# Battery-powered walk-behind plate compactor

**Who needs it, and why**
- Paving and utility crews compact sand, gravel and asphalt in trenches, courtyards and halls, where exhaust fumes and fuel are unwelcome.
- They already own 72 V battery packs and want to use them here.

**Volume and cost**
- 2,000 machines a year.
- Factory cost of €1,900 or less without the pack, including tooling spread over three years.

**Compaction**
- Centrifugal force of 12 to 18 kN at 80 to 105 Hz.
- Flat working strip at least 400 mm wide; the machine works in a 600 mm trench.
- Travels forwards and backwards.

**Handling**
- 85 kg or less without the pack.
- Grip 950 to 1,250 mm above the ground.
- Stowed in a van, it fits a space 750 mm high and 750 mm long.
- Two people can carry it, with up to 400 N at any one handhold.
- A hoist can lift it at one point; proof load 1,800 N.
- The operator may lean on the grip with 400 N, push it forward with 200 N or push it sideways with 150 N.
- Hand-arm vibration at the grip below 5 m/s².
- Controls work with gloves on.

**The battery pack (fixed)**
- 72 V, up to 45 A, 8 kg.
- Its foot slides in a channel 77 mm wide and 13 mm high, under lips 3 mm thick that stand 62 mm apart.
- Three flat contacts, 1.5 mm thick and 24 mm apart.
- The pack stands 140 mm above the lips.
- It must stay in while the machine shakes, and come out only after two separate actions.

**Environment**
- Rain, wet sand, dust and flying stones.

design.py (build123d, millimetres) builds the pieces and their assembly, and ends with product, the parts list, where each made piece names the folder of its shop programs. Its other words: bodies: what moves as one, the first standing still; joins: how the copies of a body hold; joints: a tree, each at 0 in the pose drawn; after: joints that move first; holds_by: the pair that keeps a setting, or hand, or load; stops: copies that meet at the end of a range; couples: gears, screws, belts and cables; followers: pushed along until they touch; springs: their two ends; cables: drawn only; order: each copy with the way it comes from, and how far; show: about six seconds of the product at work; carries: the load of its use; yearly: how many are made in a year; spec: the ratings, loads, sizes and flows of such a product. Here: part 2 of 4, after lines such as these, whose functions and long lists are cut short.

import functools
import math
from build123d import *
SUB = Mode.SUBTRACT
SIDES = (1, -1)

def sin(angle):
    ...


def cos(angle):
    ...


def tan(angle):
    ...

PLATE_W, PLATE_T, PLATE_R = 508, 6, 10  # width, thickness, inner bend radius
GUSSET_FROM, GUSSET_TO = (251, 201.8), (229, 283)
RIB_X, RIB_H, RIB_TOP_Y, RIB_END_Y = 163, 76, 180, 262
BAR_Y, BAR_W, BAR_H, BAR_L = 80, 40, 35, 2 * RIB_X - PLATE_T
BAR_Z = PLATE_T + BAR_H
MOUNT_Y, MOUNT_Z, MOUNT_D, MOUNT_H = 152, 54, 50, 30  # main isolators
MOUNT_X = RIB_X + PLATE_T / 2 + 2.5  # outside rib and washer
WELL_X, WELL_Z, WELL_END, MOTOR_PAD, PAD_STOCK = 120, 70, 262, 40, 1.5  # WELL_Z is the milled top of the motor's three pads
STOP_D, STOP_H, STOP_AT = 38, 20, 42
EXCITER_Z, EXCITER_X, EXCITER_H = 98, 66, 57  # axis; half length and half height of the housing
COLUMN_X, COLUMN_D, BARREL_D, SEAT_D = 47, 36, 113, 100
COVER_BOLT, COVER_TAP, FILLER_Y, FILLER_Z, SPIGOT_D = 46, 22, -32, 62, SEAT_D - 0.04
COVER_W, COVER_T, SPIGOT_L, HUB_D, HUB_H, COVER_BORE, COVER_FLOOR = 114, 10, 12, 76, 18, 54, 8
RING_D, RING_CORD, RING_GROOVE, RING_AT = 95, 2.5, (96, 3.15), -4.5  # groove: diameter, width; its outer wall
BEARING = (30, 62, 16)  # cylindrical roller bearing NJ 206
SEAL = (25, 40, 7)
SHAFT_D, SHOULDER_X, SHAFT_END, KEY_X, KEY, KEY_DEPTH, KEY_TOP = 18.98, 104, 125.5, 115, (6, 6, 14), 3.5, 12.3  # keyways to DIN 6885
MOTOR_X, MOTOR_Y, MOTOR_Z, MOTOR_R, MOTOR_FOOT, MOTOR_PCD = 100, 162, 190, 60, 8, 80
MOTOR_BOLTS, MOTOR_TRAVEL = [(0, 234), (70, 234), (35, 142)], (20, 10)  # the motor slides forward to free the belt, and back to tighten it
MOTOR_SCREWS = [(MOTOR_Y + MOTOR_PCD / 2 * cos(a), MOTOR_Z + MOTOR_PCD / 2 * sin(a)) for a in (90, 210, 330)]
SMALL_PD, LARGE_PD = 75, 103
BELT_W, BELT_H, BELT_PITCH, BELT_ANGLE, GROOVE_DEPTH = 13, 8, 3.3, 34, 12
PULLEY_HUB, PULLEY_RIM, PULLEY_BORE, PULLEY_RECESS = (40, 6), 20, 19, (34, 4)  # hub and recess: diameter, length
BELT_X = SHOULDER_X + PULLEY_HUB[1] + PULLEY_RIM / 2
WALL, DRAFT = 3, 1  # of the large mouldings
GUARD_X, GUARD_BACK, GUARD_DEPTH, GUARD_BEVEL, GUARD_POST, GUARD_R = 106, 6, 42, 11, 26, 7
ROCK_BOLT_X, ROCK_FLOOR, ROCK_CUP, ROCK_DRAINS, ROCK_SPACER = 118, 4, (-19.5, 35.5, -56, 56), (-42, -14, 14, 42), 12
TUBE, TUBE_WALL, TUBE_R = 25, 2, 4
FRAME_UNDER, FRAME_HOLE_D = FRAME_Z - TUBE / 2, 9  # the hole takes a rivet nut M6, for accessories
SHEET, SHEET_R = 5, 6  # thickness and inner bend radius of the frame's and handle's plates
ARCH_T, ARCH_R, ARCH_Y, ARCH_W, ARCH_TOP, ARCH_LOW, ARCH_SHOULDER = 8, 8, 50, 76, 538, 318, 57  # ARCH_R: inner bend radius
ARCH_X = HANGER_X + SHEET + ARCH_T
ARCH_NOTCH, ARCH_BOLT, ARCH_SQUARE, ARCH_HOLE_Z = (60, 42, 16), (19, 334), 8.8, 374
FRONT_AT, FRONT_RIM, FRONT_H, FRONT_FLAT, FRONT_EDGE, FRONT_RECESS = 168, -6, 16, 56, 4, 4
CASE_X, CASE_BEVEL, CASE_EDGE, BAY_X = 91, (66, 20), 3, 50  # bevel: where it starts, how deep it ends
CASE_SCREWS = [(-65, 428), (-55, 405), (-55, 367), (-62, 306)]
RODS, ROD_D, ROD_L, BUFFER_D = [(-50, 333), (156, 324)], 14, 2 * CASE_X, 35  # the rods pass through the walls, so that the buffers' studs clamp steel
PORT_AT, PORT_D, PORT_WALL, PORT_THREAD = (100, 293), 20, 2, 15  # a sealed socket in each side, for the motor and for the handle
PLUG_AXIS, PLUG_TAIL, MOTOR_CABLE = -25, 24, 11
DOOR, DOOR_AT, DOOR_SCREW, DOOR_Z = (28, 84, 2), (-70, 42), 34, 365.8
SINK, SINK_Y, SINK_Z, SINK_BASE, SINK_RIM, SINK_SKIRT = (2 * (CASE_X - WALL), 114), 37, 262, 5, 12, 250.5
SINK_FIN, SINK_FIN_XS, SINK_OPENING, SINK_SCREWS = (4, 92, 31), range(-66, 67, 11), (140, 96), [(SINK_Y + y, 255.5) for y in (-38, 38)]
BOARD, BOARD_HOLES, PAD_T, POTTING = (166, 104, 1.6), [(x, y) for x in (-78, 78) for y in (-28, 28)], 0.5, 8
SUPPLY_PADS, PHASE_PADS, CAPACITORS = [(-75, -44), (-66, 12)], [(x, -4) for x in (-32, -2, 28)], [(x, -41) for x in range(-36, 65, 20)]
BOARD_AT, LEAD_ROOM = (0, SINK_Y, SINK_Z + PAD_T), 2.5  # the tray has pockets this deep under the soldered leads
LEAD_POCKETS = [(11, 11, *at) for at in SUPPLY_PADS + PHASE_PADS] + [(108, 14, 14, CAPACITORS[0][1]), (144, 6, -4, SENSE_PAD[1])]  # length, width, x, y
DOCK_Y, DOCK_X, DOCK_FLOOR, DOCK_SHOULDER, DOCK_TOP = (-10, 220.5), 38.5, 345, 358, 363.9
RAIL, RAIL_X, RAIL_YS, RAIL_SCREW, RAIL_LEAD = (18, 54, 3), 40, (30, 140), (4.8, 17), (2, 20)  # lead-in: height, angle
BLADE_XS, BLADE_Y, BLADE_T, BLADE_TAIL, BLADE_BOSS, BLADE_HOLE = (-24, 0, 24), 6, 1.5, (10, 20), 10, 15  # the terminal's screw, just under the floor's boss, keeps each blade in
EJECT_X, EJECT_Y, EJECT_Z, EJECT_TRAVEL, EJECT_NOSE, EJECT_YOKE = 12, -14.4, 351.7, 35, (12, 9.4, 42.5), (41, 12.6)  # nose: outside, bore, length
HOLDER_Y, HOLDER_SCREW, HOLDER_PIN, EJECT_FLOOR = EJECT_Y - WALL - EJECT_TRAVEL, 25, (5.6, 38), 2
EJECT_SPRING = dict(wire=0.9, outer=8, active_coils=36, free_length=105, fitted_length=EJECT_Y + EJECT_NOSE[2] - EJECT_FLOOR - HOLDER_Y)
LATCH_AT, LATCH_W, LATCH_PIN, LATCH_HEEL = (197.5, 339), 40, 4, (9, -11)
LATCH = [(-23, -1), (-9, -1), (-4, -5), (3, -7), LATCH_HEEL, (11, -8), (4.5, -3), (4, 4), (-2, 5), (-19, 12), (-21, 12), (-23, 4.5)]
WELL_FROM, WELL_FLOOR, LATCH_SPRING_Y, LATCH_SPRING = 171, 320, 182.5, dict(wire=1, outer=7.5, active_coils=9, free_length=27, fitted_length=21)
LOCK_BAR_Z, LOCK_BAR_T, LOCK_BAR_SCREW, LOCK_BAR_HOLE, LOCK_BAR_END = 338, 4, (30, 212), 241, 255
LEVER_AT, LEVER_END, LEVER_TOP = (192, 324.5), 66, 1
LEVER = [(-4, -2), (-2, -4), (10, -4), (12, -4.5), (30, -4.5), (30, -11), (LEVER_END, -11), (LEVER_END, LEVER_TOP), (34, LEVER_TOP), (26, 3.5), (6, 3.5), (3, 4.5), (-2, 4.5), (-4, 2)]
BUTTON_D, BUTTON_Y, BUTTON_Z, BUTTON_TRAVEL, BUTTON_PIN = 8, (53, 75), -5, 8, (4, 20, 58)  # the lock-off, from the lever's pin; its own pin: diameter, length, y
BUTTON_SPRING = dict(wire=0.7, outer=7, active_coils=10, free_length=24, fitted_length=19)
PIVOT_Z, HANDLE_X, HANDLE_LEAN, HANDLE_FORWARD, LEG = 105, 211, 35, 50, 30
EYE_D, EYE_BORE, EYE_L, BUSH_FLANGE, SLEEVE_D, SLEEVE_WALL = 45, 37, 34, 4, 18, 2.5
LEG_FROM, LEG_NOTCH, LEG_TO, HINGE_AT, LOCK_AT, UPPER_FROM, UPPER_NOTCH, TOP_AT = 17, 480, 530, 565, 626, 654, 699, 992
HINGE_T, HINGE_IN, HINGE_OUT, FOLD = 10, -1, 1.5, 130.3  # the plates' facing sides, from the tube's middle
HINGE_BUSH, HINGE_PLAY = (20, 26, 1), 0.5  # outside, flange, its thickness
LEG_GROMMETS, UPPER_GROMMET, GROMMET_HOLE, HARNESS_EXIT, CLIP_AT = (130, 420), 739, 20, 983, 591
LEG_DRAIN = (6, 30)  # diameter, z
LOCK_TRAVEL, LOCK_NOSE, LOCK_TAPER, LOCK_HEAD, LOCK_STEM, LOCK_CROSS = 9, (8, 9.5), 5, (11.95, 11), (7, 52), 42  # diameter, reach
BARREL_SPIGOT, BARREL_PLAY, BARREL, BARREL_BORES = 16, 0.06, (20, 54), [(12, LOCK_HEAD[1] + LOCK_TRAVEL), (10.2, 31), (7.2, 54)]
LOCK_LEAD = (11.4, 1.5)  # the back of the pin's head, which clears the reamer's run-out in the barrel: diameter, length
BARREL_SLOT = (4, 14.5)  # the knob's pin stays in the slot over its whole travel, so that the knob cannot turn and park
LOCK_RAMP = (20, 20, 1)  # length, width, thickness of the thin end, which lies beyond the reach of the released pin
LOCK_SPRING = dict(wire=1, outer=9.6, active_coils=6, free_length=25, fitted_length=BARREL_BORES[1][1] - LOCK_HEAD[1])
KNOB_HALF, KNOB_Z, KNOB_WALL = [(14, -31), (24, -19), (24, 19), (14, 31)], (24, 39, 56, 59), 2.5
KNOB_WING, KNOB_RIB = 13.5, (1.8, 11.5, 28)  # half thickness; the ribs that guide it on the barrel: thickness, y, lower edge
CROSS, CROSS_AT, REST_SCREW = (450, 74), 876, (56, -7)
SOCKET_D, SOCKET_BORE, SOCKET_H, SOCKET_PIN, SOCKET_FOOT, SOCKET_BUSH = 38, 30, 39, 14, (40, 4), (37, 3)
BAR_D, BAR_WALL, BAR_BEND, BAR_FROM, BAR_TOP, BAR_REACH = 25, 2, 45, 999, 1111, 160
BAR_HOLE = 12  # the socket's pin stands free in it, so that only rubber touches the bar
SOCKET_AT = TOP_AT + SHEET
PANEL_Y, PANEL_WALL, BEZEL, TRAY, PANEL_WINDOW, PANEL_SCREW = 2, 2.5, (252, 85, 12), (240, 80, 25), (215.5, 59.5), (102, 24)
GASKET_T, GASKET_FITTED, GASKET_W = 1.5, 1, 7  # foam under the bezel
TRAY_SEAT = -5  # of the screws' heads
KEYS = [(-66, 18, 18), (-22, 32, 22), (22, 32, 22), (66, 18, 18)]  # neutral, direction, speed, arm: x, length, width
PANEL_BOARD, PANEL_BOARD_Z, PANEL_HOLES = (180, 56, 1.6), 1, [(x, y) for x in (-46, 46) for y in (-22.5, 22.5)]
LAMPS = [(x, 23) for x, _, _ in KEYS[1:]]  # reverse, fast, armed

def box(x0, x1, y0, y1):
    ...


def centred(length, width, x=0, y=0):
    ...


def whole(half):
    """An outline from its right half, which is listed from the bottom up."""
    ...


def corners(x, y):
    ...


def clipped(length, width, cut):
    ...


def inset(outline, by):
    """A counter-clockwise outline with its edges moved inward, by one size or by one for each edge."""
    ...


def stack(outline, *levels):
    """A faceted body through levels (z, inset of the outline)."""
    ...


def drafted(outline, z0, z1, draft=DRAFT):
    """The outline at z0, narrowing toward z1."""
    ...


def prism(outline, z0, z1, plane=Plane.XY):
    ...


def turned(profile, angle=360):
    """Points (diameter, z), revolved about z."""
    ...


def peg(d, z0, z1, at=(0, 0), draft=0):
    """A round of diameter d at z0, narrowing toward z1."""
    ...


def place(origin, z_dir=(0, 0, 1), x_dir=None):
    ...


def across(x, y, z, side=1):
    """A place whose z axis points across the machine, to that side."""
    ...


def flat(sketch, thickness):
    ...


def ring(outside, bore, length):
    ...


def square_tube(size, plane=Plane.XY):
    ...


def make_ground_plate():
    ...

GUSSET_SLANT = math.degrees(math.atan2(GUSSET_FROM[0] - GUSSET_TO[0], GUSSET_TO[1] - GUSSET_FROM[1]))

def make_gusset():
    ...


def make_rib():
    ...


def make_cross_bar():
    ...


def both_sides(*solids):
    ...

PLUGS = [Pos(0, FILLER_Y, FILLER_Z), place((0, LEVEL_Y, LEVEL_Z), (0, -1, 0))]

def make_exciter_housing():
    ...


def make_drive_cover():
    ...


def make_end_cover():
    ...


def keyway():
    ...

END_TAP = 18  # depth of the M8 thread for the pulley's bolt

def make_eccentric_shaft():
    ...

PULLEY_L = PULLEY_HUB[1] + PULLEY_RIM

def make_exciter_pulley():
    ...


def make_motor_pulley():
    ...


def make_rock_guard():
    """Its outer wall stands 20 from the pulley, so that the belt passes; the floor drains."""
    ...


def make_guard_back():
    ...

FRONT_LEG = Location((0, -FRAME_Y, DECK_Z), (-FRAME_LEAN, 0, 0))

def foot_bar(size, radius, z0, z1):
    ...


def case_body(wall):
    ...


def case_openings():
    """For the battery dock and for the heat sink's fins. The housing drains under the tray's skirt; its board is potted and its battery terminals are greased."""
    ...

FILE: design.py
def case_half(screw_post):
    """screw_post: the outside and the hollow of a post, as turned profiles."""
    inside = CASE_X - WALL
    with BuildPart() as half:
        add(case_body(0))
        add(case_body(WALL), mode=SUB)
        add(case_openings(), mode=SUB)
        add([Pos(*at) * turned(screw_post[0]) & case_body(0) for at in CASE_SCREWS])
        add([peg(ROD_D + 6, inside - 12, inside, at, -DRAFT) for at in RODS])
        add([Pos(*at) * turned(screw_post[1]) for at in CASE_SCREWS], mode=SUB)
        add([peg(ROD_D + 0.2, inside, inside - 12, at, -DRAFT) for at in RODS], mode=SUB)
        add([peg(d, inside, CASE_X, at) for d, ats in ((ROD_D + 0.2, RODS), (5.5, SINK_SCREWS), (PORT_D + 0.4, [PORT_AT])) for at in ats], mode=SUB)
        add(peg(32, CASE_X - PORT_WALL, inside, PORT_AT, -20), mode=SUB)
    return half.part


POST_HEAD = ([(0, 0), (14.4, 0), (17.6, CASE_X), (0, CASE_X)], [(0, 0), (5.2, 0), (5.2, WALL), (9.8, WALL), (13, CASE_X), (0, CASE_X)])

POST_THREAD = ([(0, 0), (10, 0), (10.7, 18), (15, 20), (17.6, CASE_X), (0, CASE_X)], [(0, 0), (4.1, 0), (3.7, 20), (3.7, 22), (10.5, 24), (13, CASE_X), (0, CASE_X)])
CASE_PLACE = Plane.YZ.location


def make_right_housing():
    return case_half(POST_HEAD)


def door_cut(top):
    """The seat of the access door, its window and its screws' holes, in the housing's directions."""
    with BuildPart() as cut:
        add(drafted(centred(DOOR[0] + 0.6, DOOR[1] + 0.6, *DOOR_AT), DOOR_Z, top, -2))
        add(drafted(centred(16, 48, *DOOR_AT), DOOR_Z, DOOR_Z - 3, 2))
        add([peg(2.4, DOOR_Z, DOOR_Z - 9, (DOOR_AT[0], DOOR_AT[1] + j * DOOR_SCREW), 0.5) for j in SIDES])
    return CASE_PLACE.inverse() * cut.part


def make_left_housing():
    with BuildPart() as half:
        add(case_half(POST_THREAD).mirror(Plane.XY))
        add([drafted(centred(6.4, 10, DOOR_AT[1] + j * DOOR_SCREW, DOOR_Z - 6), WALL - CASE_X, DOOR_AT[0] + 5, 0.5) for j in SIDES])
        add(door_cut(DOOR_Z + 5), mode=SUB)
    return half.part


def make_access_door():
    with BuildPart() as door:
        add(drafted(clipped(*DOOR[:2], 2), 0, DOOR[2], 3))
        add([peg(3.2, 0, DOOR[2], (0, j * DOOR_SCREW)) for j in SIDES], mode=SUB)
    return door.part


ROD_TAP = 20


def make_tie_rod():
    with BuildPart() as rod:
        add(peg(ROD_D, -ROD_L / 2, ROD_L / 2))
        add([peg(8, s * ROD_L / 2, s * (ROD_L / 2 - ROD_TAP)) for s in SIDES], mode=SUB)
    return rod.part


SINK_UNDER, SINK_TAP = SINK_Z - SINK_BASE, 12


def sink_room(top):
    return drafted(clipped(BOARD[0] + 2, BOARD[1] + 2, 1), SINK_Z, top, -3)


@functools.cache
def sink_casting():
    """About the board's middle. The skirt laps the housing's opening, and four lugs take the housing's screws."""
    skirt = centred(*[size + 8 for size in SINK_OPENING])
    with BuildPart() as sink:
        add(drafted(clipped(*SINK, 3), SINK_UNDER, SINK_Z + SINK_RIM, 1.5))
        add(sink_room(SINK_Z + SINK_RIM), mode=SUB)
        add([drafted(centred(*pocket), SINK_Z, SINK_Z - LEAD_ROOM, 10) for pocket in LEAD_POCKETS], mode=SUB)
        add(drafted(skirt, SINK_UNDER, SINK_SKIRT, 2) - drafted(inset(skirt, 3), SINK_UNDER, SINK_SKIRT, -3))
        add([drafted(centred(*SINK_FIN[:2], x), SINK_UNDER, SINK_UNDER - SINK_FIN[2], 1.5) for x in SINK_FIN_XS])
        add(both_sides(*[drafted(box(skirt[1][0] - 2, SINK[0] / 2, y - SINK_Y - 4.5, y - SINK_Y + 4.5), SINK_UNDER, SINK_SKIRT, 1.5) for y, _ in SINK_SCREWS]))
    return sink.part


SINK_HOLES = [across(SINK[0] / 2, y - SINK_Y, z, s) for y, z in SINK_SCREWS for s in SIDES]


def make_heat_sink():
    with BuildPart() as sink:
        add(sink_casting())
        add([p * peg(5, 0, -SINK_TAP) for p in SINK_HOLES] + [peg(3, SINK_Z, SINK_UNDER, at) for at in BOARD_HOLES], mode=SUB)
    return sink.part


def make_potting():
    """What covers the board; it also runs round the edge and into the pockets"""
    low = BOARD_AT[2] + BOARD[2]
    with BuildPart() as resin:
        add(sink_room(low + POTTING))
        split(bisect_by=Plane.XY.offset(low))
        add([peg(5.6, low, low + 2.4, at) for at in BOARD_HOLES], mode=SUB)
    return resin.part


def holed_rectangle(size, holes, d=3.2):
    with BuildSketch() as outline:
        RectangleRounded(*size[:2], 2)
        with Locations(holes):
            Circle(d / 2, mode=SUB)
    return outline.sketch


def make_thermal_pad():
    with BuildPart() as pad:
        add(flat(holed_rectangle(BOARD, BOARD_HOLES), PAD_T))
        add([prism(inset(centred(*pocket), 1), 0, PAD_T) for pocket in LEAD_POCKETS], mode=SUB)
    return pad.part


def make_control_board():
    return flat(holed_rectangle(BOARD, BOARD_HOLES), BOARD[2]) - [peg(4.4, 0, BOARD[2], at) for at in SUPPLY_PADS + PHASE_PADS]


# Battery bay

RAIL_SCREWS = [(s * (RAIL_X + RAIL_SCREW[0]), y + j * RAIL_SCREW[1]) for s in SIDES for y in RAIL_YS for j in SIDES]


def dock_steps(wall):
    """The channel, its shoulders, the latch's well and the lock bar's step; with a wall, their outsides."""
    y0, y1 = DOCK_Y[0] - wall, DOCK_Y[1] + (-0.3 if wall else 20)
    top = DOCK_TOP - 1 if wall else DOCK_TOP + 1
    steps = [(DOCK_X, y0, DOCK_FLOOR, top), (BAY_X - 0.5, y0, DOCK_SHOULDER, top), (LATCH_W / 2 + 1, WELL_FROM - wall, WELL_FLOOR, DOCK_FLOOR - 1 if wall else top), (DOCK_X - 0.5, 204 - wall, LOCK_BAR_Z, DOCK_FLOOR - 1 if wall else top)]
    return [drafted(box(-x - wall, x + wall, y, y1 - 0.5), z - wall, high, -DRAFT) for x, y, z, high in steps]


def dock_outside():
    with BuildPart() as dock:
        add(dock_steps(WALL))
        add(drafted(box(-BAY_X - 8, BAY_X + 8, DOCK_Y[0] - 4, DOCK_Y[1]), DOCK_TOP, DOCK_TOP - WALL, 2))
        add(drafted(box(-BAY_X - 6, BAY_X + 6, DOCK_Y[1] - 4, DOCK_Y[1]), DOCK_TOP - 1, 305, 0.7))
    return dock.part


DOCK_TONGUE = box(-30, 30, RODS[0][0] - 11, DOCK_Y[0] - 1)
DOCK_PILOTS = [(at, DOCK_SHOULDER) for at in RAIL_SCREWS] + [((s * LOCK_BAR_SCREW[0], LOCK_BAR_SCREW[1]), LOCK_BAR_Z) for s in SIDES]


def dock_moulding():
    with BuildPart() as dock:
        add(dock_outside())
        add(dock_steps(0), mode=SUB)
        add(drafted(DOCK_TONGUE, DOCK_FLOOR, DOCK_FLOOR - WALL, 2))
        add(drafted(box(-30, 30, EJECT_Y, DOCK_Y[0] - 1), DOCK_FLOOR, DOCK_TOP))
        for x in (HOLDER_SCREW, -HOLDER_SCREW):  # ribs that stiffen the tongue and carry the spring holder
            add([drafted(box(x - w / 2, x + w / 2, HOLDER_Y, y), DOCK_FLOOR - 1, EJECT_Z + 5) for w, y in ((WALL, EJECT_Y + 1), (6, HOLDER_Y + 11))])
        for y, z in RODS:  # saddles on the tie rods
            add([drafted(centred(WALL, 21, s * 28, y), DOCK_FLOOR - 1, z + 2) - Plane.YZ * peg(ROD_D, -40, 40, (y, z)) for s in SIDES])
        for (x, y), z in DOCK_PILOTS:
            add(peg(7.5, z - 1, z - 9, (x, y), DRAFT))
            add(peg(2.4, z, z - 9, (x, y), 0.5), mode=SUB)
        for x in BLADE_XS:
            add(drafted(centred(BLADE_T + 3.4, BLADE_TAIL[0] + 4, x, BLADE_Y), DOCK_FLOOR - 1, DOCK_FLOOR - BLADE_BOSS))
            add(drafted(centred(BLADE_T + 0.2, BLADE_TAIL[0] + 0.4, x, BLADE_Y), DOCK_FLOOR, DOCK_FLOOR - BLADE_BOSS, -0.6), mode=SUB)
        add([drafted(outline, DOCK_FLOOR, DOCK_FLOOR - 0.8, 20) for outline in (centred(40, 44, 0, 92), centred(56, 10, 0, 128), centred(56, 10, 0, 56))], mode=SUB)
        add(peg(5, WELL_FLOOR, WELL_FLOOR + 2.5, (0, LATCH_SPRING_Y), 5))
    return dock.part


def along(x, y, z, way=1):
    """A place whose z axis points to the rear, or to the front."""
    return place((x, y, z), (0, way, 0), (1, 0, 0))


# mouth, diameter, depth, through
DOCK_HOLES = ([(across(LATCH_W / 2 + 5, *at, s), LATCH_PIN, 5, True) for at in (LATCH_AT, LEVER_AT) for s in SIDES]
              + [(along(s * EJECT_X, EJECT_Y, EJECT_Z, -1), EJECT_NOSE[0] + 0.4, 5, True) for s in SIDES] + [(along(s * HOLDER_SCREW, HOLDER_Y, EJECT_Z, -1), 2.4, 9, False) for s in SIDES])


def make_battery_dock():
    with BuildPart() as dock:
        add(dock_moulding())
        add([p * peg(d, 0, -depth) for p, d, depth, _ in DOCK_HOLES], mode=SUB)
    return dock.part


EJECT_XS = [(s * EJECT_X, 0) for s in SIDES]


def ejector_bores():
    return [peg(EJECT_NOSE[1], -WALL, EJECT_NOSE[2] - EJECT_FLOOR, at, 0.6) for at in EJECT_XS]

def make_ejector():
    """Two hollow noses on a yoke. They pass between the blades, and push the released pack off them."""
    with BuildPart() as ejector:
        add(drafted(clipped(*EJECT_YOKE, 2), -WALL, 0))
        add([peg(EJECT_NOSE[0], 0, EJECT_NOSE[2], at, 0.6) for at in EJECT_XS])
        add(ejector_bores(), mode=SUB)
    return ejector.part


def make_spring_holder():
    with BuildPart() as holder:
        add(drafted(clipped(2 * HOLDER_SCREW + 9, EJECT_YOKE[1], 2), -WALL, 0))
        add([peg(HOLDER_PIN[0], 0, HOLDER_PIN[1], at, 1.2) for at in EJECT_XS])
        add([peg(3.2, -WALL, 0, (s * HOLDER_SCREW, 0)) for s in SIDES], mode=SUB)
    return holder.part


def rail_outline():
    with BuildSketch() as rail:
        RectangleRounded(*RAIL[:2], 2)
        with Locations((-RAIL[0] / 2, 9), (-RAIL[0] / 2, -9)):
            Rectangle(8, 4, mode=SUB)
        with Locations([(RAIL_SCREW[0], j * RAIL_SCREW[1]) for j in SIDES]):
            Circle(3.5 / 2, mode=SUB)
    return rail.sketch


def make_rail():
    (rise, angle), end = RAIL_LEAD, RAIL[1] / 2
    with BuildPart() as rail:
        add(flat(rail_outline(), RAIL[2]))
        add([prism([(j * end, 0), (j * end, rise), (j * (end - rise / tan(angle)), 0)], -RAIL[0], RAIL[0], Plane.YZ) for j in SIDES], mode=SUB)
    return rail.part


def blade_outline():
    x, low = BLADE_TAIL[0] / 2, -BLADE_TAIL[1]
    with BuildSketch() as blade:
        Polygon((-x, low), (x, low), (x, 0), (22, 0), (22, 7), (18, 11), (-12, 11), (-12, 0), (-x, 0), align=None)
        with Locations((0, -BLADE_HOLE)):
            Circle(4.3 / 2, mode=SUB)
    return blade.sketch


def make_contact_blade():
    return flat(blade_outline(), BLADE_T)

LATCH_POCKET = (9, LATCH_SPRING_Y - LATCH_AT[0], WELL_FLOOR + LATCH_SPRING["fitted_length"] - LATCH_AT[1])  # for the spring: diameter, y, z


def make_latch():
    """About its pin. The pack rides over the ramp, and its pull on the catch shuts the latch; the release lever lifts its heel and draws the catch below the floor."""
    with BuildPart() as latch:
        add(prism(LATCH, -LATCH_W / 2, LATCH_W / 2, Plane.YZ))
        add(Plane.YZ * peg(LATCH_PIN + 0.2, -LATCH_W / 2, LATCH_W / 2), mode=SUB)
        add(peg(LATCH_POCKET[0], -5, LATCH_POCKET[2], (0, LATCH_POCKET[1])), mode=SUB)
    return latch.part


BUTTON_SEAT = BUTTON_Y[0] - BUTTON_SPRING["fitted_length"]


def make_release_lever():
    """About its pin. The lock-off's pin stands under the lock bar and blocks it, until the button pushes that pin under the bar's hole."""
    d, _, y = BUTTON_PIN
    with BuildPart() as lever:
        add(prism(LEVER, -LATCH_W / 2, LATCH_W / 2, Plane.YZ))
        add([Plane.YZ * peg(LATCH_PIN + 0.2, -LATCH_W / 2, LATCH_W / 2), along(0, 0, BUTTON_Z) * peg(BUTTON_D + 0.2, BUTTON_SEAT, LEVER_END)], mode=SUB)
        with BuildSketch(Plane((0, y - BUTTON_TRAVEL / 2, BUTTON_Z))):
            SlotOverall(BUTTON_TRAVEL + d, d + 0.2, rotation=90)
        extrude(amount=LEVER_TOP - BUTTON_Z, mode=SUB)
    return lever.part


def make_lock_off_button():
    return peg(BUTTON_D, *BUTTON_Y) - Plane.XZ * peg(BUTTON_PIN[0], -BUTTON_D, BUTTON_D, (0, BUTTON_PIN[2]))


def lock_bar_outline():
    with BuildSketch() as bar:
        Polygon(*whole([(37, 205), (37, 230), (22, 230), (11, LOCK_BAR_END)]), align=None)
        fillet(bar.vertices(), 3)
        with Locations((0, LOCK_BAR_HOLE)):
            Circle(5, mode=SUB)
        with Locations([(s * LOCK_BAR_SCREW[0], LOCK_BAR_SCREW[1]) for s in SIDES]):
            Circle(3.6 / 2, mode=SUB)
    return bar.sketch


def make_lock_bar():
    return flat(lock_bar_outline(), LOCK_BAR_T)


def make_spring(sizes):
    return ring(sizes["outer"], sizes["outer"] - 2 * sizes["wire"], sizes["fitted_length"])


def make_latch_spring():
    return make_spring(LATCH_SPRING)


def make_ejector_spring():
    return make_spring(EJECT_SPRING)


def make_lock_off_spring():
    return make_spring(BUTTON_SPRING)


def make_lock_spring():
    return make_spring(LOCK_SPRING)


# Handle: tubes and plates have x pointing outward

RIGHT_HOLES = [LEG_DRAIN]
LEFT_HOLES = [LEG_DRAIN, *[(GROMMET_HOLE, z) for z in LEG_GROMMETS]]


def make_leg(holes):
    with BuildPart() as leg:
        extrude(square_tube(LEG, Plane.XY.offset(LEG_FROM)), LEG_TO - LEG_FROM)
        add([Plane.YZ * peg(EYE_D, -LEG, LEG), prism(box(HINGE_OUT, LEG, -LEG, LEG), LEG_NOTCH, LEG_TO)], mode=SUB)
        for d, z in holes:
            add(Plane.YZ * peg(d, -LEG, 0, (0, z)), mode=SUB)
    return leg.part


def make_right_leg():
    return make_leg(RIGHT_HOLES)


def make_left_leg():
    return make_leg(LEFT_HOLES)


UPPER_HOLES = [(GROMMET_HOLE, UPPER_GROMMET), (12, HARNESS_EXIT)]


def make_upper_tube(holes=()):
    with BuildPart() as tube:
        extrude(square_tube(LEG, Plane.XY.offset(UPPER_FROM)), TOP_AT - UPPER_FROM)
        add(prism(box(-LEG, HINGE_IN, -LEG, LEG), UPPER_FROM, UPPER_NOTCH), mode=SUB)
        for d, z in holes:
            add(Plane.YZ * peg(d, -LEG, 0, (0, z)), mode=SUB)
    return tube.part


def make_right_upper_tube():
    return make_upper_tube()


def make_left_upper_tube():
    return make_upper_tube(UPPER_HOLES)


def make_leg_eye():
    return ring(EYE_D, EYE_BORE, EYE_L)


def make_pivot_bush():
    return turned([(SLEEVE_D + 0.2, -BUSH_FLANGE), (EYE_D - 3, -BUSH_FLANGE), (EYE_D, 1.5 - BUSH_FLANGE), (EYE_D, 0), (EYE_BORE + 0.4, 0),
                   (EYE_BORE + 0.4, EYE_L / 2 - 3), (EYE_BORE - 2, EYE_L / 2 - 1), (SLEEVE_D + 0.2, EYE_L / 2 - 1)])


SLEEVE_L = EYE_L + 2 * BUSH_FLANGE + 0.6


def make_pivot_sleeve():
    return ring(SLEEVE_D, SLEEVE_D - 2 * SLEEVE_WALL, SLEEVE_L)


HINGE_SLEEVE_L = HINGE_OUT - HINGE_IN + HINGE_T + HINGE_BUSH[2] + HINGE_PLAY


def make_hinge_sleeve():
    """The bolt clamps it to the lower plate, and the upper plate turns on it"""
    return ring(SLEEVE_D, SLEEVE_D - 2 * SLEEVE_WALL, HINGE_SLEEVE_L)


# x, y from the hinge, diameter
STOP_PIN = (8, -21, 6)  # the upper plate's tail meets it when the handle is straight
LOWER_HOLES = [(0, 0, 12.5), (0, LOCK_AT - HINGE_AT, LOCK_NOSE[0]), *[(s * STOP_PIN[0], STOP_PIN[1], STOP_PIN[2] - 0.03) for s in SIDES]]
UPPER_PLATE_HOLES = [(0, 0, HINGE_BUSH[0]), (0, LOCK_AT - HINGE_AT, BARREL_SPIGOT), (0, CLIP_AT - HINGE_AT, 4)]


def lower_hinge_outline():
    with BuildSketch() as outline:
        Polygon(*box(-LEG / 2, LEG / 2, LEG_NOTCH - HINGE_AT, LOCK_AT - HINGE_AT), align=None)
        with Locations((0, LOCK_AT - HINGE_AT)):
            Circle(LEG / 2)
    return outline.sketch


def upper_hinge_outline():
    with BuildSketch() as outline:
        Polygon(*box(-LEG / 2, LEG / 2, 0, UPPER_NOTCH - HINGE_AT), align=None)
        Circle(18)
        Polygon((STOP_PIN[0] + STOP_PIN[2] / 2, 0), (STOP_PIN[0] + STOP_PIN[2] / 2, -24), (17, -24), (18, 0), align=None)
    return outline.sketch


def hinge_plate(outline, holes):
    with BuildPart() as plate:
        add(flat(outline, HINGE_T))
        add([peg(d, 0, HINGE_T, (x, y)) for x, y, d in holes], mode=SUB)
    return plate.part


def make_lower_hinge_plate():
    return hinge_plate(lower_hinge_outline(), LOWER_HOLES)


def make_upper_hinge_plate():
    return hinge_plate(upper_hinge_outline(), UPPER_PLATE_HOLES)


def make_lock_ramp():
    """On the lower plate's front edge; it presses the lock's pin back as the handle straightens. No weld lies on its slope."""
    length, width, tip = LOCK_RAMP
    return prism([(-length, HINGE_T - tip), (0, 0), (0, HINGE_T), (-length, HINGE_T)], -width / 2, width / 2)


# The lock: z runs inward from the upper hinge plate's outer face

def make_lock_barrel():
    (d1, z1), (d2, z2), (d3, z3) = BARREL_BORES
    d = BARREL_SPIGOT - BARREL_PLAY
    with BuildPart() as barrel:
        add(turned([(d1, 0), (d - 1, 0), (d, 1), (d, HINGE_T), (BARREL[0], HINGE_T), (BARREL[0], z3 - 1), (BARREL[0] - 2, z3), (d3, z3), (d3, z2), (d2, z2), (d2, z1), (d1, z1)]))
        add(prism(centred(BARREL[0], BARREL_SLOT[0]), z3 - BARREL_SLOT[1], z3), mode=SUB)
    return barrel.part


def lock_nose(z):
    """The taper's diameter. The spring seats it in the lower plate's hole, which takes out the play."""
    return LOCK_NOSE[0] + 2 * (z + HINGE_OUT - HINGE_IN) * tan(LOCK_TAPER)


def make_lock_pin():
    reach, (head, shoulder), (stem, end) = LOCK_NOSE[1], LOCK_HEAD, LOCK_STEM
    with BuildPart() as pin:
        add(turned([(0, -reach), (lock_nose(-reach) - 1.5, -reach), (lock_nose(1 - reach), 1 - reach), (lock_nose(0.5), 0.5), (head, 0.5), (head, shoulder - LOCK_LEAD[1]), (LOCK_LEAD[0], shoulder),
                    (stem, shoulder), (stem, end - 0.5), (stem - 1, end), (0, end)]))
        add(Plane.YZ * peg(3, -stem, stem, (0, LOCK_CROSS)), mode=SUB)
    return pin.part


def knob_body(wall):
    """A flared skirt, and a wing with bevelled edges."""
    def level(z, slant, side, end):
        return (z, [by + wall for by in (slant, side, slant, end)] * 2)
    (low, knee, shoulder, top), side = KNOB_Z, KNOB_HALF[1][0] - KNOB_WING
    return stack(whole(KNOB_HALF), level(low, 0, 0.2 * wall, 0), level(knee - 0.3 * wall, 3.5, side, 0.5), level(shoulder - 0.5 * wall, 4.5, side + 0.5, 1.5),
                 level(top - wall, 9.5 - 0.7 * wall, side + 4.5 - 0.7 * wall, 5 - 0.6 * wall))


def knob_moulding():
    with BuildPart() as knob:
        add(knob_body(0))
        add(knob_body(KNOB_WALL), mode=SUB)
        add([drafted(centred(50, KNOB_RIB[0], 0, j * KNOB_RIB[1]), KNOB_Z[-1], KNOB_RIB[2], 0.6) & knob_body(KNOB_WALL / 2) for j in SIDES])
    return knob.part


KNOB_HOLES = [across(KNOB_WING, 0, LOCK_CROSS, s) for s in SIDES]


def make_lock_knob():
    with BuildPart() as knob:
        add(knob_moulding())
        add([p * peg(3, 0, -KNOB_WING) for p in KNOB_HOLES], mode=SUB)
    return knob.part


def cross_plate_outline():
    with BuildSketch() as outline:
        RectangleRounded(*CROSS, 8)
    return outline.sketch


def make_cross_plate():
    with BuildPart() as plate:
        add(flat(cross_plate_outline(), SHEET))
        add([peg(5, 0, SHEET, (s * REST_SCREW[0], REST_SCREW[1])) for s in SIDES], mode=SUB)
    return plate.part


def make_arch_rest():
    """It lands on the lifting arch when the handle is folded."""
    lip = [(76, -21), (58, -21), (37, -2), (-37, -2), (-58, -21), (-76, -21), (-76, -25), (-56.5, -25), (-35.5, -6), (35.5, -6), (56.5, -25), (76, -25)]
    with BuildPart() as rest:
        add(drafted(whole([(77, -26), (77, 12), (62, 27)]), 0, 4, 2))
        add(drafted(lip, 3, 17, 1.5))
        with BuildSketch(Plane((0, 19, 4))):
            SlotOverall(112, 7)
        extrude(amount=-1.2, taper=30, mode=SUB)
        add([peg(5.5, 0, 4, (s * REST_SCREW[0], REST_SCREW[1])) for s in SIDES], mode=SUB)
    return rest.part


def top_plate_outline():
    with BuildSketch() as outline:
        Polygon(*whole([(168, -52), (196, -24), (236, -24), (236, 24), (196, 24), (130, 52)]), align=None)
        fillet(outline.vertices(), 6)
        with Locations((0, PANEL_Y)):
            RectangleRounded(*PANEL_WINDOW, 5, mode=SUB)  # the bezel's posts stand in its corners
    return outline.sketch


def make_top_plate():
    return flat(top_plate_outline(), SHEET)


def make_socket():
    with BuildPart() as socket:
        add(turned([(SOCKET_BORE, 0), (SOCKET_FOOT[0], 0), SOCKET_FOOT, (SOCKET_D, SOCKET_FOOT[1] + 1), (SOCKET_D, SOCKET_H - 1), (SOCKET_D - 2, SOCKET_H), (SOCKET_BORE, SOCKET_H)]))
        add(Plane.YZ * peg(8, -SOCKET_D, SOCKET_D, (0, SOCKET_PIN)), mode=SUB)
    return socket.part


def make_socket_bush():
    (deep, flange), bore = SOCKET_BUSH, BAR_D - 0.4
    with BuildPart() as bush:
        add(turned([(bore, -deep), (SOCKET_BORE - 1, -deep), (SOCKET_BORE + 0.4, 2 - deep), (SOCKET_BORE + 0.4, 0), (SOCKET_D - 3, 0), (SOCKET_D - 3, flange), (bore, flange)]))
        with BuildSketch(Plane.YZ):  # slots for the socket's pin
            with Locations((0, -deep)):
                SlotCenterToCenter(2 * (SOCKET_PIN - SOCKET_H + deep), 9, rotation=90)
        extrude(amount=SOCKET_D, both=True, mode=SUB)
    return bush.part


def collar_outline():
    with BuildSketch() as outline:
        Circle(17)
        Circle(BAR_D / 2 + 0.2, mode=SUB)
    return outline.sketch


COLLAR_T = 3


def make_collar():
    return flat(collar_outline(), COLLAR_T)


def make_grip_bar():
    half = [(HANDLE_X, 0, BAR_FROM), (HANDLE_X, 0, BAR_TOP), (HANDLE_X, -BAR_REACH, BAR_TOP)]
    with BuildPart() as bar:
        with BuildLine():
            FilletPolyline(*half, *[(-x, y, z) for x, y, z in reversed(half)], radius=BAR_BEND)
        with BuildSketch(Plane(half[0])):
            Circle(BAR_D / 2)
            Circle(BAR_D / 2 - BAR_WALL, mode=SUB)
        sweep()
        add(Plane.YZ * peg(BAR_HOLE, -250, 250, (0, SOCKET_AT + SOCKET_PIN)), mode=SUB)
    return bar.part


# Control panel: z = 0 is the rim of the bezel, and of the tray

def bezel_body(wall):
    return stack(clipped(*BEZEL[:2], 5), (0, wall), (6 - 0.3 * wall, wall + 0.15), (BEZEL[2] - wall, 6 + 0.45 * wall))


def key_shape(key, by, z0, z1):
    x, length, width = key
    with BuildPart() as shape:
        with BuildSketch(Plane((x, 0, z0))):
            Circle(length / 2 + by) if length == width else RectangleRounded(length + 2 * by, width + 2 * by, 4 + by)
        extrude(amount=z1 - z0, taper=2)
    return shape.part


def make_bezel():
    under = BEZEL[2] - PANEL_WALL
    with BuildPart() as bezel:
        add(bezel_body(0))
        add(bezel_body(PANEL_WALL), mode=SUB)
        for d, pilot, low, ats in ((10, 4, TRAY_SEAT + 3 - SHEET - GASKET_FITTED, corners(*PANEL_SCREW)), (6.5, 2.4, PANEL_BOARD_Z, PANEL_HOLES)):
            add([peg(d, low, under, at, -DRAFT) for at in ats])
            add([peg(pilot, low, under + 0.5, at, 0.5) for at in ats], mode=SUB)
        add([key_shape(key, -0.25, under, BEZEL[2]) for key in KEYS] + [peg(3.1, under, BEZEL[2], at) for at in LAMPS], mode=SUB)  # the keys seal in their holes, and their crowns flex
    return bezel.part


GASKET = clipped(*BEZEL[:2], 5)


def make_panel_gasket():
    with BuildPart() as gasket:
        add(prism(GASKET, 0, GASKET_T))
        add(prism(inset(GASKET, GASKET_W), 0, GASKET_T), mode=SUB)
    return gasket.part


KEYPAD, KEYPAD_WALL, SWITCH_H = (160, 32), 1.5, 4.3


def keypad_body(wall):
    under = BEZEL[2] - PANEL_WALL
    with BuildPart() as body:
        add(drafted(inset(clipped(*KEYPAD, 3), wall), PANEL_BOARD_Z, under - wall, 2))
        add([key_shape(key, -wall, under - wall, BEZEL[2] + 2 - wall) for key in KEYS])
    return body.part


def make_keypad():
    with BuildPart() as keypad:
        add(keypad_body(0))
        add(keypad_body(KEYPAD_WALL), mode=SUB)
        add([peg(4, PANEL_BOARD_Z + SWITCH_H + 0.5, BEZEL[2] + 1, (x, 0), -2) for x, _, _ in KEYS])
    return keypad.part


def make_panel_board():
    return flat(holed_rectangle(PANEL_BOARD, PANEL_HOLES), PANEL_BOARD[2])


def tray_body(wall):
    """With the duct that covers the harness."""
    with BuildPart() as body:
        add(stack(clipped(*TRAY[:2], 5), (0, wall), (4 - TRAY[2] + 0.3 * wall, wall + 1), (wall - TRAY[2], 4.5 + 0.45 * wall)))
        add(drafted(box(LEG / 2 - HANDLE_X + 0.3 - wall, -100, wall - 16 - PANEL_Y, 16 - PANEL_Y - wall), 0, wall - 21, 2))
    return body.part


def make_tray():
    with BuildPart() as tray:
        add(tray_body(0))
        add(tray_body(PANEL_WALL), mode=SUB)
        add([peg(15, TRAY_SEAT + 3, PANEL_WALL - TRAY[2], at, -DRAFT) for at in corners(*PANEL_SCREW)])
        add([s for at in corners(*PANEL_SCREW) for s in (peg(10, TRAY_SEAT, -TRAY[2], at, -DRAFT), peg(5.2, 0, TRAY_SEAT, at))], mode=SUB)
    return tray.part


# Bought parts

def hexagon(flats, z0, z1):
    return prism([(flats / 2 / cos(30) * cos(a), flats / 2 / cos(30) * sin(a)) for a in range(0, 360, 60)], z0, z1)


def shank(d, length, tip=0.6):
    return turned([(0, -length), (d - 2 * tip, -length), (d, tip - length), (d, 0), (0, 0)])


def hex_head(flats, height, flange=0, edge=0):
    with BuildPart() as head:
        add(hexagon(flats, 0, height) & turned([(0, 0), (1.3 * flats, 0), (1.3 * flats, height - 0.1 * flats), (0.95 * flats, height), (0, height)]))
        if flange:
            add(turned([(0, 0), (flange, 0), (flange, edge), (flats, edge + 0.22 * (flange - flats)), (0, edge + 0.22 * (flange - flats))]))
    return head.part


FLANGE_HEADS = {8: (13, 8.1, 18, 1.2), 10: (15, 9.2, 22.3, 1.5), 12: (16, 11.5, 26.6, 1.8)}  # DIN 6921
FLANGE_NUTS = {10: (15, 10, 21.8, 1.5), 12: (18, 12, 26, 1.8)}  # DIN 6923


def make_hex_bolt(d, length, head):
    return hex_head(*head) + shank(d, length)


def make_flange_bolt(d, length):
    return make_hex_bolt(d, length, FLANGE_HEADS[d])


def make_flange_nut(d):
    return hex_head(*FLANGE_NUTS[d]) - peg(d, 0, 20)


def make_lock_nut(d, flats, body, height):
    return hex_head(flats, body) + peg(0.94 * flats, body, height, draft=16) - peg(d, 0, height)


def make_socket_screw(d, length, head, height, key, dome=0.1):
    top = turned([(0, 0), (head, 0), (head, height * (1 - dome)), (head - 2.2 * height * dome, height), (0, height)])
    return top + shank(d, length) - hexagon(key, 0.45 * height, height)


def make_pan_screw(d, length, head, height, tip):
    top = turned([(0, -length), (0.21 * d if tip > 1 else d - 2 * tip, -length), (d, tip - length), (d, 0), (head, 0), (head, 0.55 * height), (0.66 * head, height), (0, height)])
    return top - [prism(centred(a * head, b * head), 0.4 * height, height) for a, b in ((0.5, 0.12), (0.12, 0.5))]


def make_tapping_screw(d, length):
    return make_pan_screw(d, length, 1.9 * d, 0.83 * d, 0.8 * d)


def make_carriage_bolt():
    return turned([(0, 0), (20, 0), (20, 0.8), (15, 3), (8, 4.2), (0, 4.5)]) + prism(centred(8, 8), -5, 0) + shank(8, 25)


def make_oil_plug():
    return peg(17, 0, 3) + shank(12, 12) - hexagon(6, -4, 3)


def make_stud_plate(d, thread, length):
    return peg(d - 0.6, 0, 2.5) + shank(thread, length)


def make_nut_plate(d, height, thread, depth):
    return peg(d - 0.6, height - 2.5, height) + peg(1.56 * thread, height - depth - 1, height) - peg(thread, height - depth, height)


def make_buffer_rubber(d, height, thread, depth, waist=0):
    body = turned([(0, 2.5), (d, 2.5), (d - waist, 0.35 * height), (d - waist, 0.65 * height), (d, height - 2.5), (0, height - 2.5)])
    return body - peg(1.56 * thread, height - depth - 1, height)

def make_stop_rubber():
    return turned([(0, 2.5), (STOP_D, 2.5), (STOP_D, STOP_H - 1), (STOP_D - 2, STOP_H), (0, STOP_H)])


def make_shaft_seal():
    d, outside, w = SEAL
    return turned([(d + 3, 0), (outside, 0), (outside, w), (outside - 4, w), (outside - 4, 2), (d + 4, 2), (d + 4, w - 0.5), (d + 3, w - 0.5), (d, 0.72 * w), (d + 3, 2)])


def make_key():
    with BuildPart() as key:
        with BuildSketch():
            SlotOverall(KEY[2], KEY[0])
        extrude(amount=KEY[1])
    return key.part


def make_belt():
    span = math.hypot(MOTOR_Y, MOTOR_Z - EXCITER_Z)
    r1, r2 = SMALL_PD / 2, LARGE_PD / 2
    a = math.degrees(math.asin((r1 - r2) / span))
    p, q = (r1 * sin(a), r1 * cos(a)), (span + r2 * sin(a), r2 * cos(a))
    low = BELT_W / 2 - BELT_H * tan(BELT_ANGLE / 2)
    with BuildPart() as belt:
        with BuildLine() as pitch:
            Line(p, q)
            ThreePointArc(q, (span + r2, 0), (q[0], -q[1]))
            Line((q[0], -q[1]), (p[0], -p[1]))
            ThreePointArc((p[0], -p[1]), (-r1, 0), p)
        with BuildSketch(Plane((*p, 0), (sin(a), cos(a), 0), (cos(a), -sin(a), 0))):
            Polygon((BELT_PITCH, -BELT_W / 2), (BELT_PITCH, BELT_W / 2), (BELT_PITCH - BELT_H, low), (BELT_PITCH - BELT_H, -low), align=None)
        sweep(path=pitch.wire())
    return belt.part


MOTOR_GLAND = (0, MOTOR_Y - 18, MOTOR_Z + MOTOR_R + 6)  # where its cable leaves, far enough from the plug for an easy loop

def make_motor_body():
    """In the machine's own directions: finned case, fan cowl, slotted foot and cable gland."""
    axis = Plane((0, MOTOR_Y, MOTOR_Z), (0, 1, 0), (1, 0, 0))
    with BuildPart() as motor:
        add(axis * turned([(0, -105), (100, -105), (2 * MOTOR_R, -92), (2 * MOTOR_R, -66), (104, -66), (104, MOTOR_X - 12), (2 * MOTOR_R, MOTOR_X - 12), (2 * MOTOR_R, MOTOR_X), (44, MOTOR_X), (44, MOTOR_X + 3), (0, MOTOR_X + 3)]))
        add([axis * (Rot(0, 0, a) * prism(box(50, MOTOR_R, -1.5, 1.5), -66, MOTOR_X - 12)) for a in range(-40, 191, 10)])
        add(prism(box(-25, MOTOR_X - 5, 121, 265), WELL_Z, WELL_Z + MOTOR_FOOT))
        add([prism([(124, WELL_Z + 1), (247, WELL_Z + 1), (199, 156), (129, 156)], x, x + 7, Plane.YZ) for x in (-25, MOTOR_X - 12)])
        add([prism(box(x - 4.5, x + 4.5, y - MOTOR_TRAVEL[1] - 4.5, y + MOTOR_TRAVEL[0] + 4.5), WELL_Z, WELL_Z + MOTOR_FOOT) for x, y in MOTOR_BOLTS], mode=SUB)
        add([Plane.YZ * peg(22, -20, MOTOR_GLAND[0], MOTOR_GLAND[1:]), peg(24, MOTOR_Z + 40, MOTOR_GLAND[2] + 8, (-20, MOTOR_GLAND[1]))])
        add(Plane.YZ * peg(26, MOTOR_GLAND[0] - 6, MOTOR_GLAND[0], MOTOR_GLAND[1:]))
        add([axis * peg(25.1, -80, MOTOR_X + 3)] + [Plane.YZ * peg(6, MOTOR_X - 12, MOTOR_X, at) for at in MOTOR_SCREWS], mode=SUB)
    return motor.part


def make_motor_shaft():
    return turned([(0, -79.9), (25, -79.9), (25, SHOULDER_X), (SHAFT_D, SHOULDER_X), (SHAFT_D, SHAFT_END), (0, SHAFT_END)]) - [keyway(), peg(8, SHAFT_END, SHAFT_END - END_TAP)]


def make_tube_plug():
    return foot_bar(TUBE, TUBE_R, 0, 4) + foot_bar(TUBE - 2 * TUBE_WALL, TUBE_R - TUBE_WALL, -12, 0) - foot_bar(TUBE - 8, 1, -12, 0)


def make_rivet_nut():
    """Before its neck is folded behind the wall"""
    return turned([(7.2, 1.5), (13, 1.5), (13, 0), (FRAME_HOLE_D, 0), (FRAME_HOLE_D, -14), (6, -14), (6, -7.5), (7.2, -7.5)])


def make_grommet(hole, bore, flange):
    low = -TUBE_WALL
    return turned([(bore, 2), (flange - 2, 2), (flange, 1), (flange, 0), (hole, 0), (hole, low), (flange - 2, low), (flange, low - 1), (flange - 2, low - 2), (bore, low - 2)])


def make_star_grommet():
    """Its slit membrane opens for the harness's contacts, and closes round the cable."""
    slits = [Rot(0, 0, a) * prism(centred(18, 0.6), 1, 2) for a in (0, 60, 120)]
    return make_grommet(GROMMET_HOLE, 18, 25) + (Pos(0, 0, 1) * ring(18, HARNESS_D + 0.5, 1) - slits)


def make_port():
    """A panel socket; its flange lies inside the wall, and its thread points outward along -z."""
    return hexagon(25, 0, 4) + peg(22, 4, 18) + shank(PORT_D, PORT_THREAD) - peg(15, -PORT_THREAD, -3)


def make_port_nut():
    return hexagon(26, -PORT_WALL - 4, -PORT_WALL) - peg(PORT_D, -PORT_THREAD, 0)


def make_plug():
    """Angled, with a coupling ring; its cable leaves along x."""
    ring_nut = turned([(PORT_D, 8 - PORT_THREAD), (25, 8 - PORT_THREAD), (25, -PORT_THREAD - 2), (0, -PORT_THREAD - 2), (0, -4), (14.8, -4), (14.8, -PORT_THREAD), (PORT_D, -PORT_THREAD)])
    return ring_nut + peg(18, -PORT_THREAD, PLUG_AXIS - 8) + across(0, 0, PLUG_AXIS) * peg(14, 0, PLUG_TAIL)


# ring, its thickness, barrel, from the screw to the sleeve, sleeve's length and diameter
POWER_LUG, SENSE_LUG = (9.5, 1, 5.6, 8.3, 13.5, 6.7), (8, 0.75, 3.3, 7, 10, 4.3)
LUGS = [POWER_LUG, POWER_LUG, SENSE_LUG]  # plus, minus, the pack's thermistor


def make_ring_terminal(d, t, barrel, start, length, sleeve):
    tongue = peg(d, 0, t) + prism(box(0, start + 1, -0.4 * barrel, 0.4 * barrel), 0, t)
    return tongue + across(start, 0, barrel / 2) * ring(sleeve, barrel - 2 * t, length) - peg(4.3, 0, t)


def make_light_pipe():
    """Its cup stands on the board over the lamp, and the bezel holds its shoulder."""
    return turned([(3.8, 0), (5.5, 0), (5.5, 8.5), (3, 8.5), (3, 11), (0, 11), (0, 1.5), (3.8, 1.5)])


def make_hinge_bush():
    d, flange, t = HINGE_BUSH
    return turned([(SLEEVE_D + 0.1, t), (flange, t), (flange, 0), (d, 0), (d, -8), (SLEEVE_D + 0.1, -8)])


def make_spring_pin(d, length):
    return ring(d, 0.62 * d, length) - prism(box(0, d, -0.06 * d, 0.06 * d), 0, length)


HARNESS_D, CLIP_T, CLIP_LOOP = 6, 2.4, (11, 4.2)


def make_cable_clip():
    loop = Plane.XZ * Pos(*CLIP_LOOP, -5)
    return prism(box(-5, CLIP_LOOP[0] - 1, -5, 5), 0, CLIP_T) + loop * peg(2 * CLIP_LOOP[1], 0, 10) - [loop * peg(HARNESS_D, 0, 10), peg(4.4, 0, CLIP_T)]


# Places

HANDLE = Location((0, 0, PIVOT_Z), (-HANDLE_LEAN, 0, 0))
PANEL = HANDLE * Pos(0, PANEL_Y, SOCKET_AT + GASKET_FITTED)
UNDER_PANEL = HANDLE * Pos(0, PANEL_Y, TOP_AT)
FRONT = FRONT_LEG * place((0, -FRONT_RIM, FRONT_AT), (0, -1, 0), (1, 0, 0))
EXCITER = Pos(0, 0, EXCITER_Z)
SHAFTS = [across(0, 0, EXCITER_Z), across(0, MOTOR_Y, MOTOR_Z)]
REST = HANDLE * place((0, LEG / 2, CROSS_AT), (0, -1, 0), (1, 0, 0))
DOWN = Rot(180, 0, 0)
MOUNTS = [across(MOUNT_X, j * MOUNT_Y, MOUNT_Z, s) for s in SIDES for j in SIDES]
BUFFERS = [across(CASE_X + 2, *at, s) for s in SIDES for at in RODS]
PORTS = [across(PORT_WALL - CASE_X, *PORT_AT, -s) for s in SIDES]
PORT_PLUGS = [PORTS[0], PORTS[1] * Rot(0, 0, 180)]
SINK_PLACE, LEVER_PLACE = Pos(0, SINK_Y, 0), Pos(0, *LEVER_AT)
BUTTON = LEVER_PLACE * along(0, 0, BUTTON_Z)
ROCK_BOLTS = [Pos(ROCK_BOLT_X, j * BAR_Y, BAR_Z) for j in SIDES]
TERMINALS = [place((x + BLADE_T / 2, BLADE_Y, DOCK_FLOOR - BLADE_HOLE), (1, 0, 0), (0, 0, -1)) for x in BLADE_XS]
COVERS = [across(EXCITER_X, 0, EXCITER_Z, s) for s in SIDES]
ARCH_BOLTS = [across(ARCH_X, ARCH_Y + j * ARCH_BOLT[0], ARCH_BOLT[1], s) for s in SIDES for j in SIDES]
COLUMNS = [Pos(x, y, EXCITER_Z + EXCITER_H) for x, y in corners(COLUMN_X, BAR_Y)]


def leg(side):
    return HANDLE * Location((side * HANDLE_X, 0, 0), (0, 0, 90 - 90 * side))


def on_leg(side, x, z, way=1):
    """A place on a handle tube, x outside its middle, with its z axis outward or inward and its x axis to the back."""
    return HANDLE * across(way * (HANDLE_X + x), 0, z, side * way)


def plate_place(side, x):
    return HANDLE * across(side * (HANDLE_X + x + HINGE_T / 2) - HINGE_T / 2, 0, HINGE_AT)


def lock_ramp_place(side):
    return HANDLE * place((side * (HANDLE_X + HINGE_OUT), -LEG / 2, LOCK_AT - LOCK_RAMP[1] / 2), (0, 0, -side), (0, 1, 0))


def gusset_place(i, j):
    way = Vector(-i * sin(GUSSET_SLANT), j * cos(GUSSET_SLANT))
    return place((i * GUSSET_FROM[0], j * GUSSET_FROM[1], 0), way.cross(Vector(0, 0, 1)), way) * Pos(0, 0, -PLATE_T / 2)


LOCKS = [on_leg(s, HINGE_IN, LOCK_AT, -1) for s in SIDES]


def copies(piece, places):
    return [p * piece for p in places]


if __name__ == "__main__":
    assembly = Compound(children=[
        Location() * make_ground_plate(),  # Ground plate-1
        *copies(make_gusset(), [gusset_place(i, j) for i in SIDES for j in SIDES]),  # Gusset
        *copies(make_rib(), [across(s * RIB_X - PLATE_T / 2, 0, 0) for s in SIDES]),  # Rib
        *copies(make_cross_bar(), [Pos(0, j * BAR_Y, PLATE_T) for j in SIDES]),  # Cross bar
        Pos(ROCK_BOLT_X, 0, BAR_Z) * make_rock_guard(),  # Rock guard-1
        *copies(ring(ROCK_SPACER, 8.4, ROCK_FLOOR), ROCK_BOLTS),  # Rock guard spacer
        *copies(make_flange_bolt(8, 16), [p * Pos(0, 0, ROCK_FLOOR) for p in ROCK_BOLTS]),  # Rock guard bolt
        EXCITER * make_exciter_housing(),  # Exciter housing-1
        COVERS[0] * make_drive_cover(),  # Drive cover-1
        COVERS[1] * make_end_cover(),  # End cover-1
        *copies(Torus((RING_D + RING_CORD) / 2, RING_CORD / 2), [p * Pos(0, 0, RING_AT - RING_GROOVE[1] / 2) for p in COVERS]),  # Cover O-ring
        *copies(make_flange_bolt(10, 25), [p * Pos(*at, COVER_T) for p in COVERS for at in corners(COVER_BOLT, COVER_BOLT)]),  # Cover bolt
        *copies(ring(BEARING[1], 40.1, BEARING[2]), [p * Pos(0, 0, -SPIGOT_L) for p in COVERS]),  # Bearing outer ring
        *copies(ring(40, BEARING[0], BEARING[2]), [p * Pos(0, 0, -SPIGOT_L) for p in COVERS]),  # Bearing inner ring
        COVERS[0] * Pos(0, 0, COVER_FLOOR + 7.5) * DOWN * make_shaft_seal(),  # Shaft seal-1
        SHAFTS[0] * make_eccentric_shaft(),  # Eccentric shaft-1
        *copies(ring(16, 12.2, 1.5), [EXCITER * p for p in PLUGS]),  # Plug seal
        *copies(make_oil_plug(), [EXCITER * p * Pos(0, 0, 1.5) for p in PLUGS]),  # Oil plug
        *copies(ring(30, 17, 3), COLUMNS),  # Exciter washer
        *copies(make_hex_bolt(16, 140, (24, 10)), [p * Pos(0, 0, 3) for p in COLUMNS]),  # Exciter bolt
        SHAFTS[0] * Location((0, 0, SHOULDER_X), (0, 0, 90)) * make_exciter_pulley(),  # Exciter pulley-1
        SHAFTS[1] * Location((0, 0, SHOULDER_X), (0, 0, 90)) * make_motor_pulley(),  # Motor pulley-1
        *copies(make_key(), [p * place((0, SHAFT_D / 2 - KEY_DEPTH, KEY_X), (0, 1, 0), (0, 0, 1)) for p in SHAFTS]),  # Key
        *copies(ring(24, 8.4, 2), [p * Pos(0, 0, SHOULDER_X + PULLEY_L - PULLEY_RECESS[1]) for p in SHAFTS]),  # Pulley washer
        *copies(make_flange_bolt(8, 16), [p * Pos(0, 0, SHOULDER_X + PULLEY_L - PULLEY_RECESS[1] + 2) for p in SHAFTS]),  # Pulley bolt
        place((BELT_X, 0, EXCITER_Z), (1, 0, 0), (0, MOTOR_Y, MOTOR_Z - EXCITER_Z)) * make_belt(),  # V-belt-1
        Location() * make_motor_body(),  # Motor-1
        SHAFTS[1] * make_motor_shaft(),  # Motor shaft-1
        *copies(make_flange_bolt(8, 25), [Pos(*at, WELL_Z + MOTOR_FOOT) for at in MOTOR_BOLTS]),  # Motor bolt
        across(GUARD_X, 0, 0) * make_guard_back(),  # Guard back-1
        *copies(make_socket_screw(6, 14, 10.5, 3.3, 4, 0.85), [across(MOTOR_X + WALL, *at) for at in MOTOR_SCREWS]),  # Guard back screw
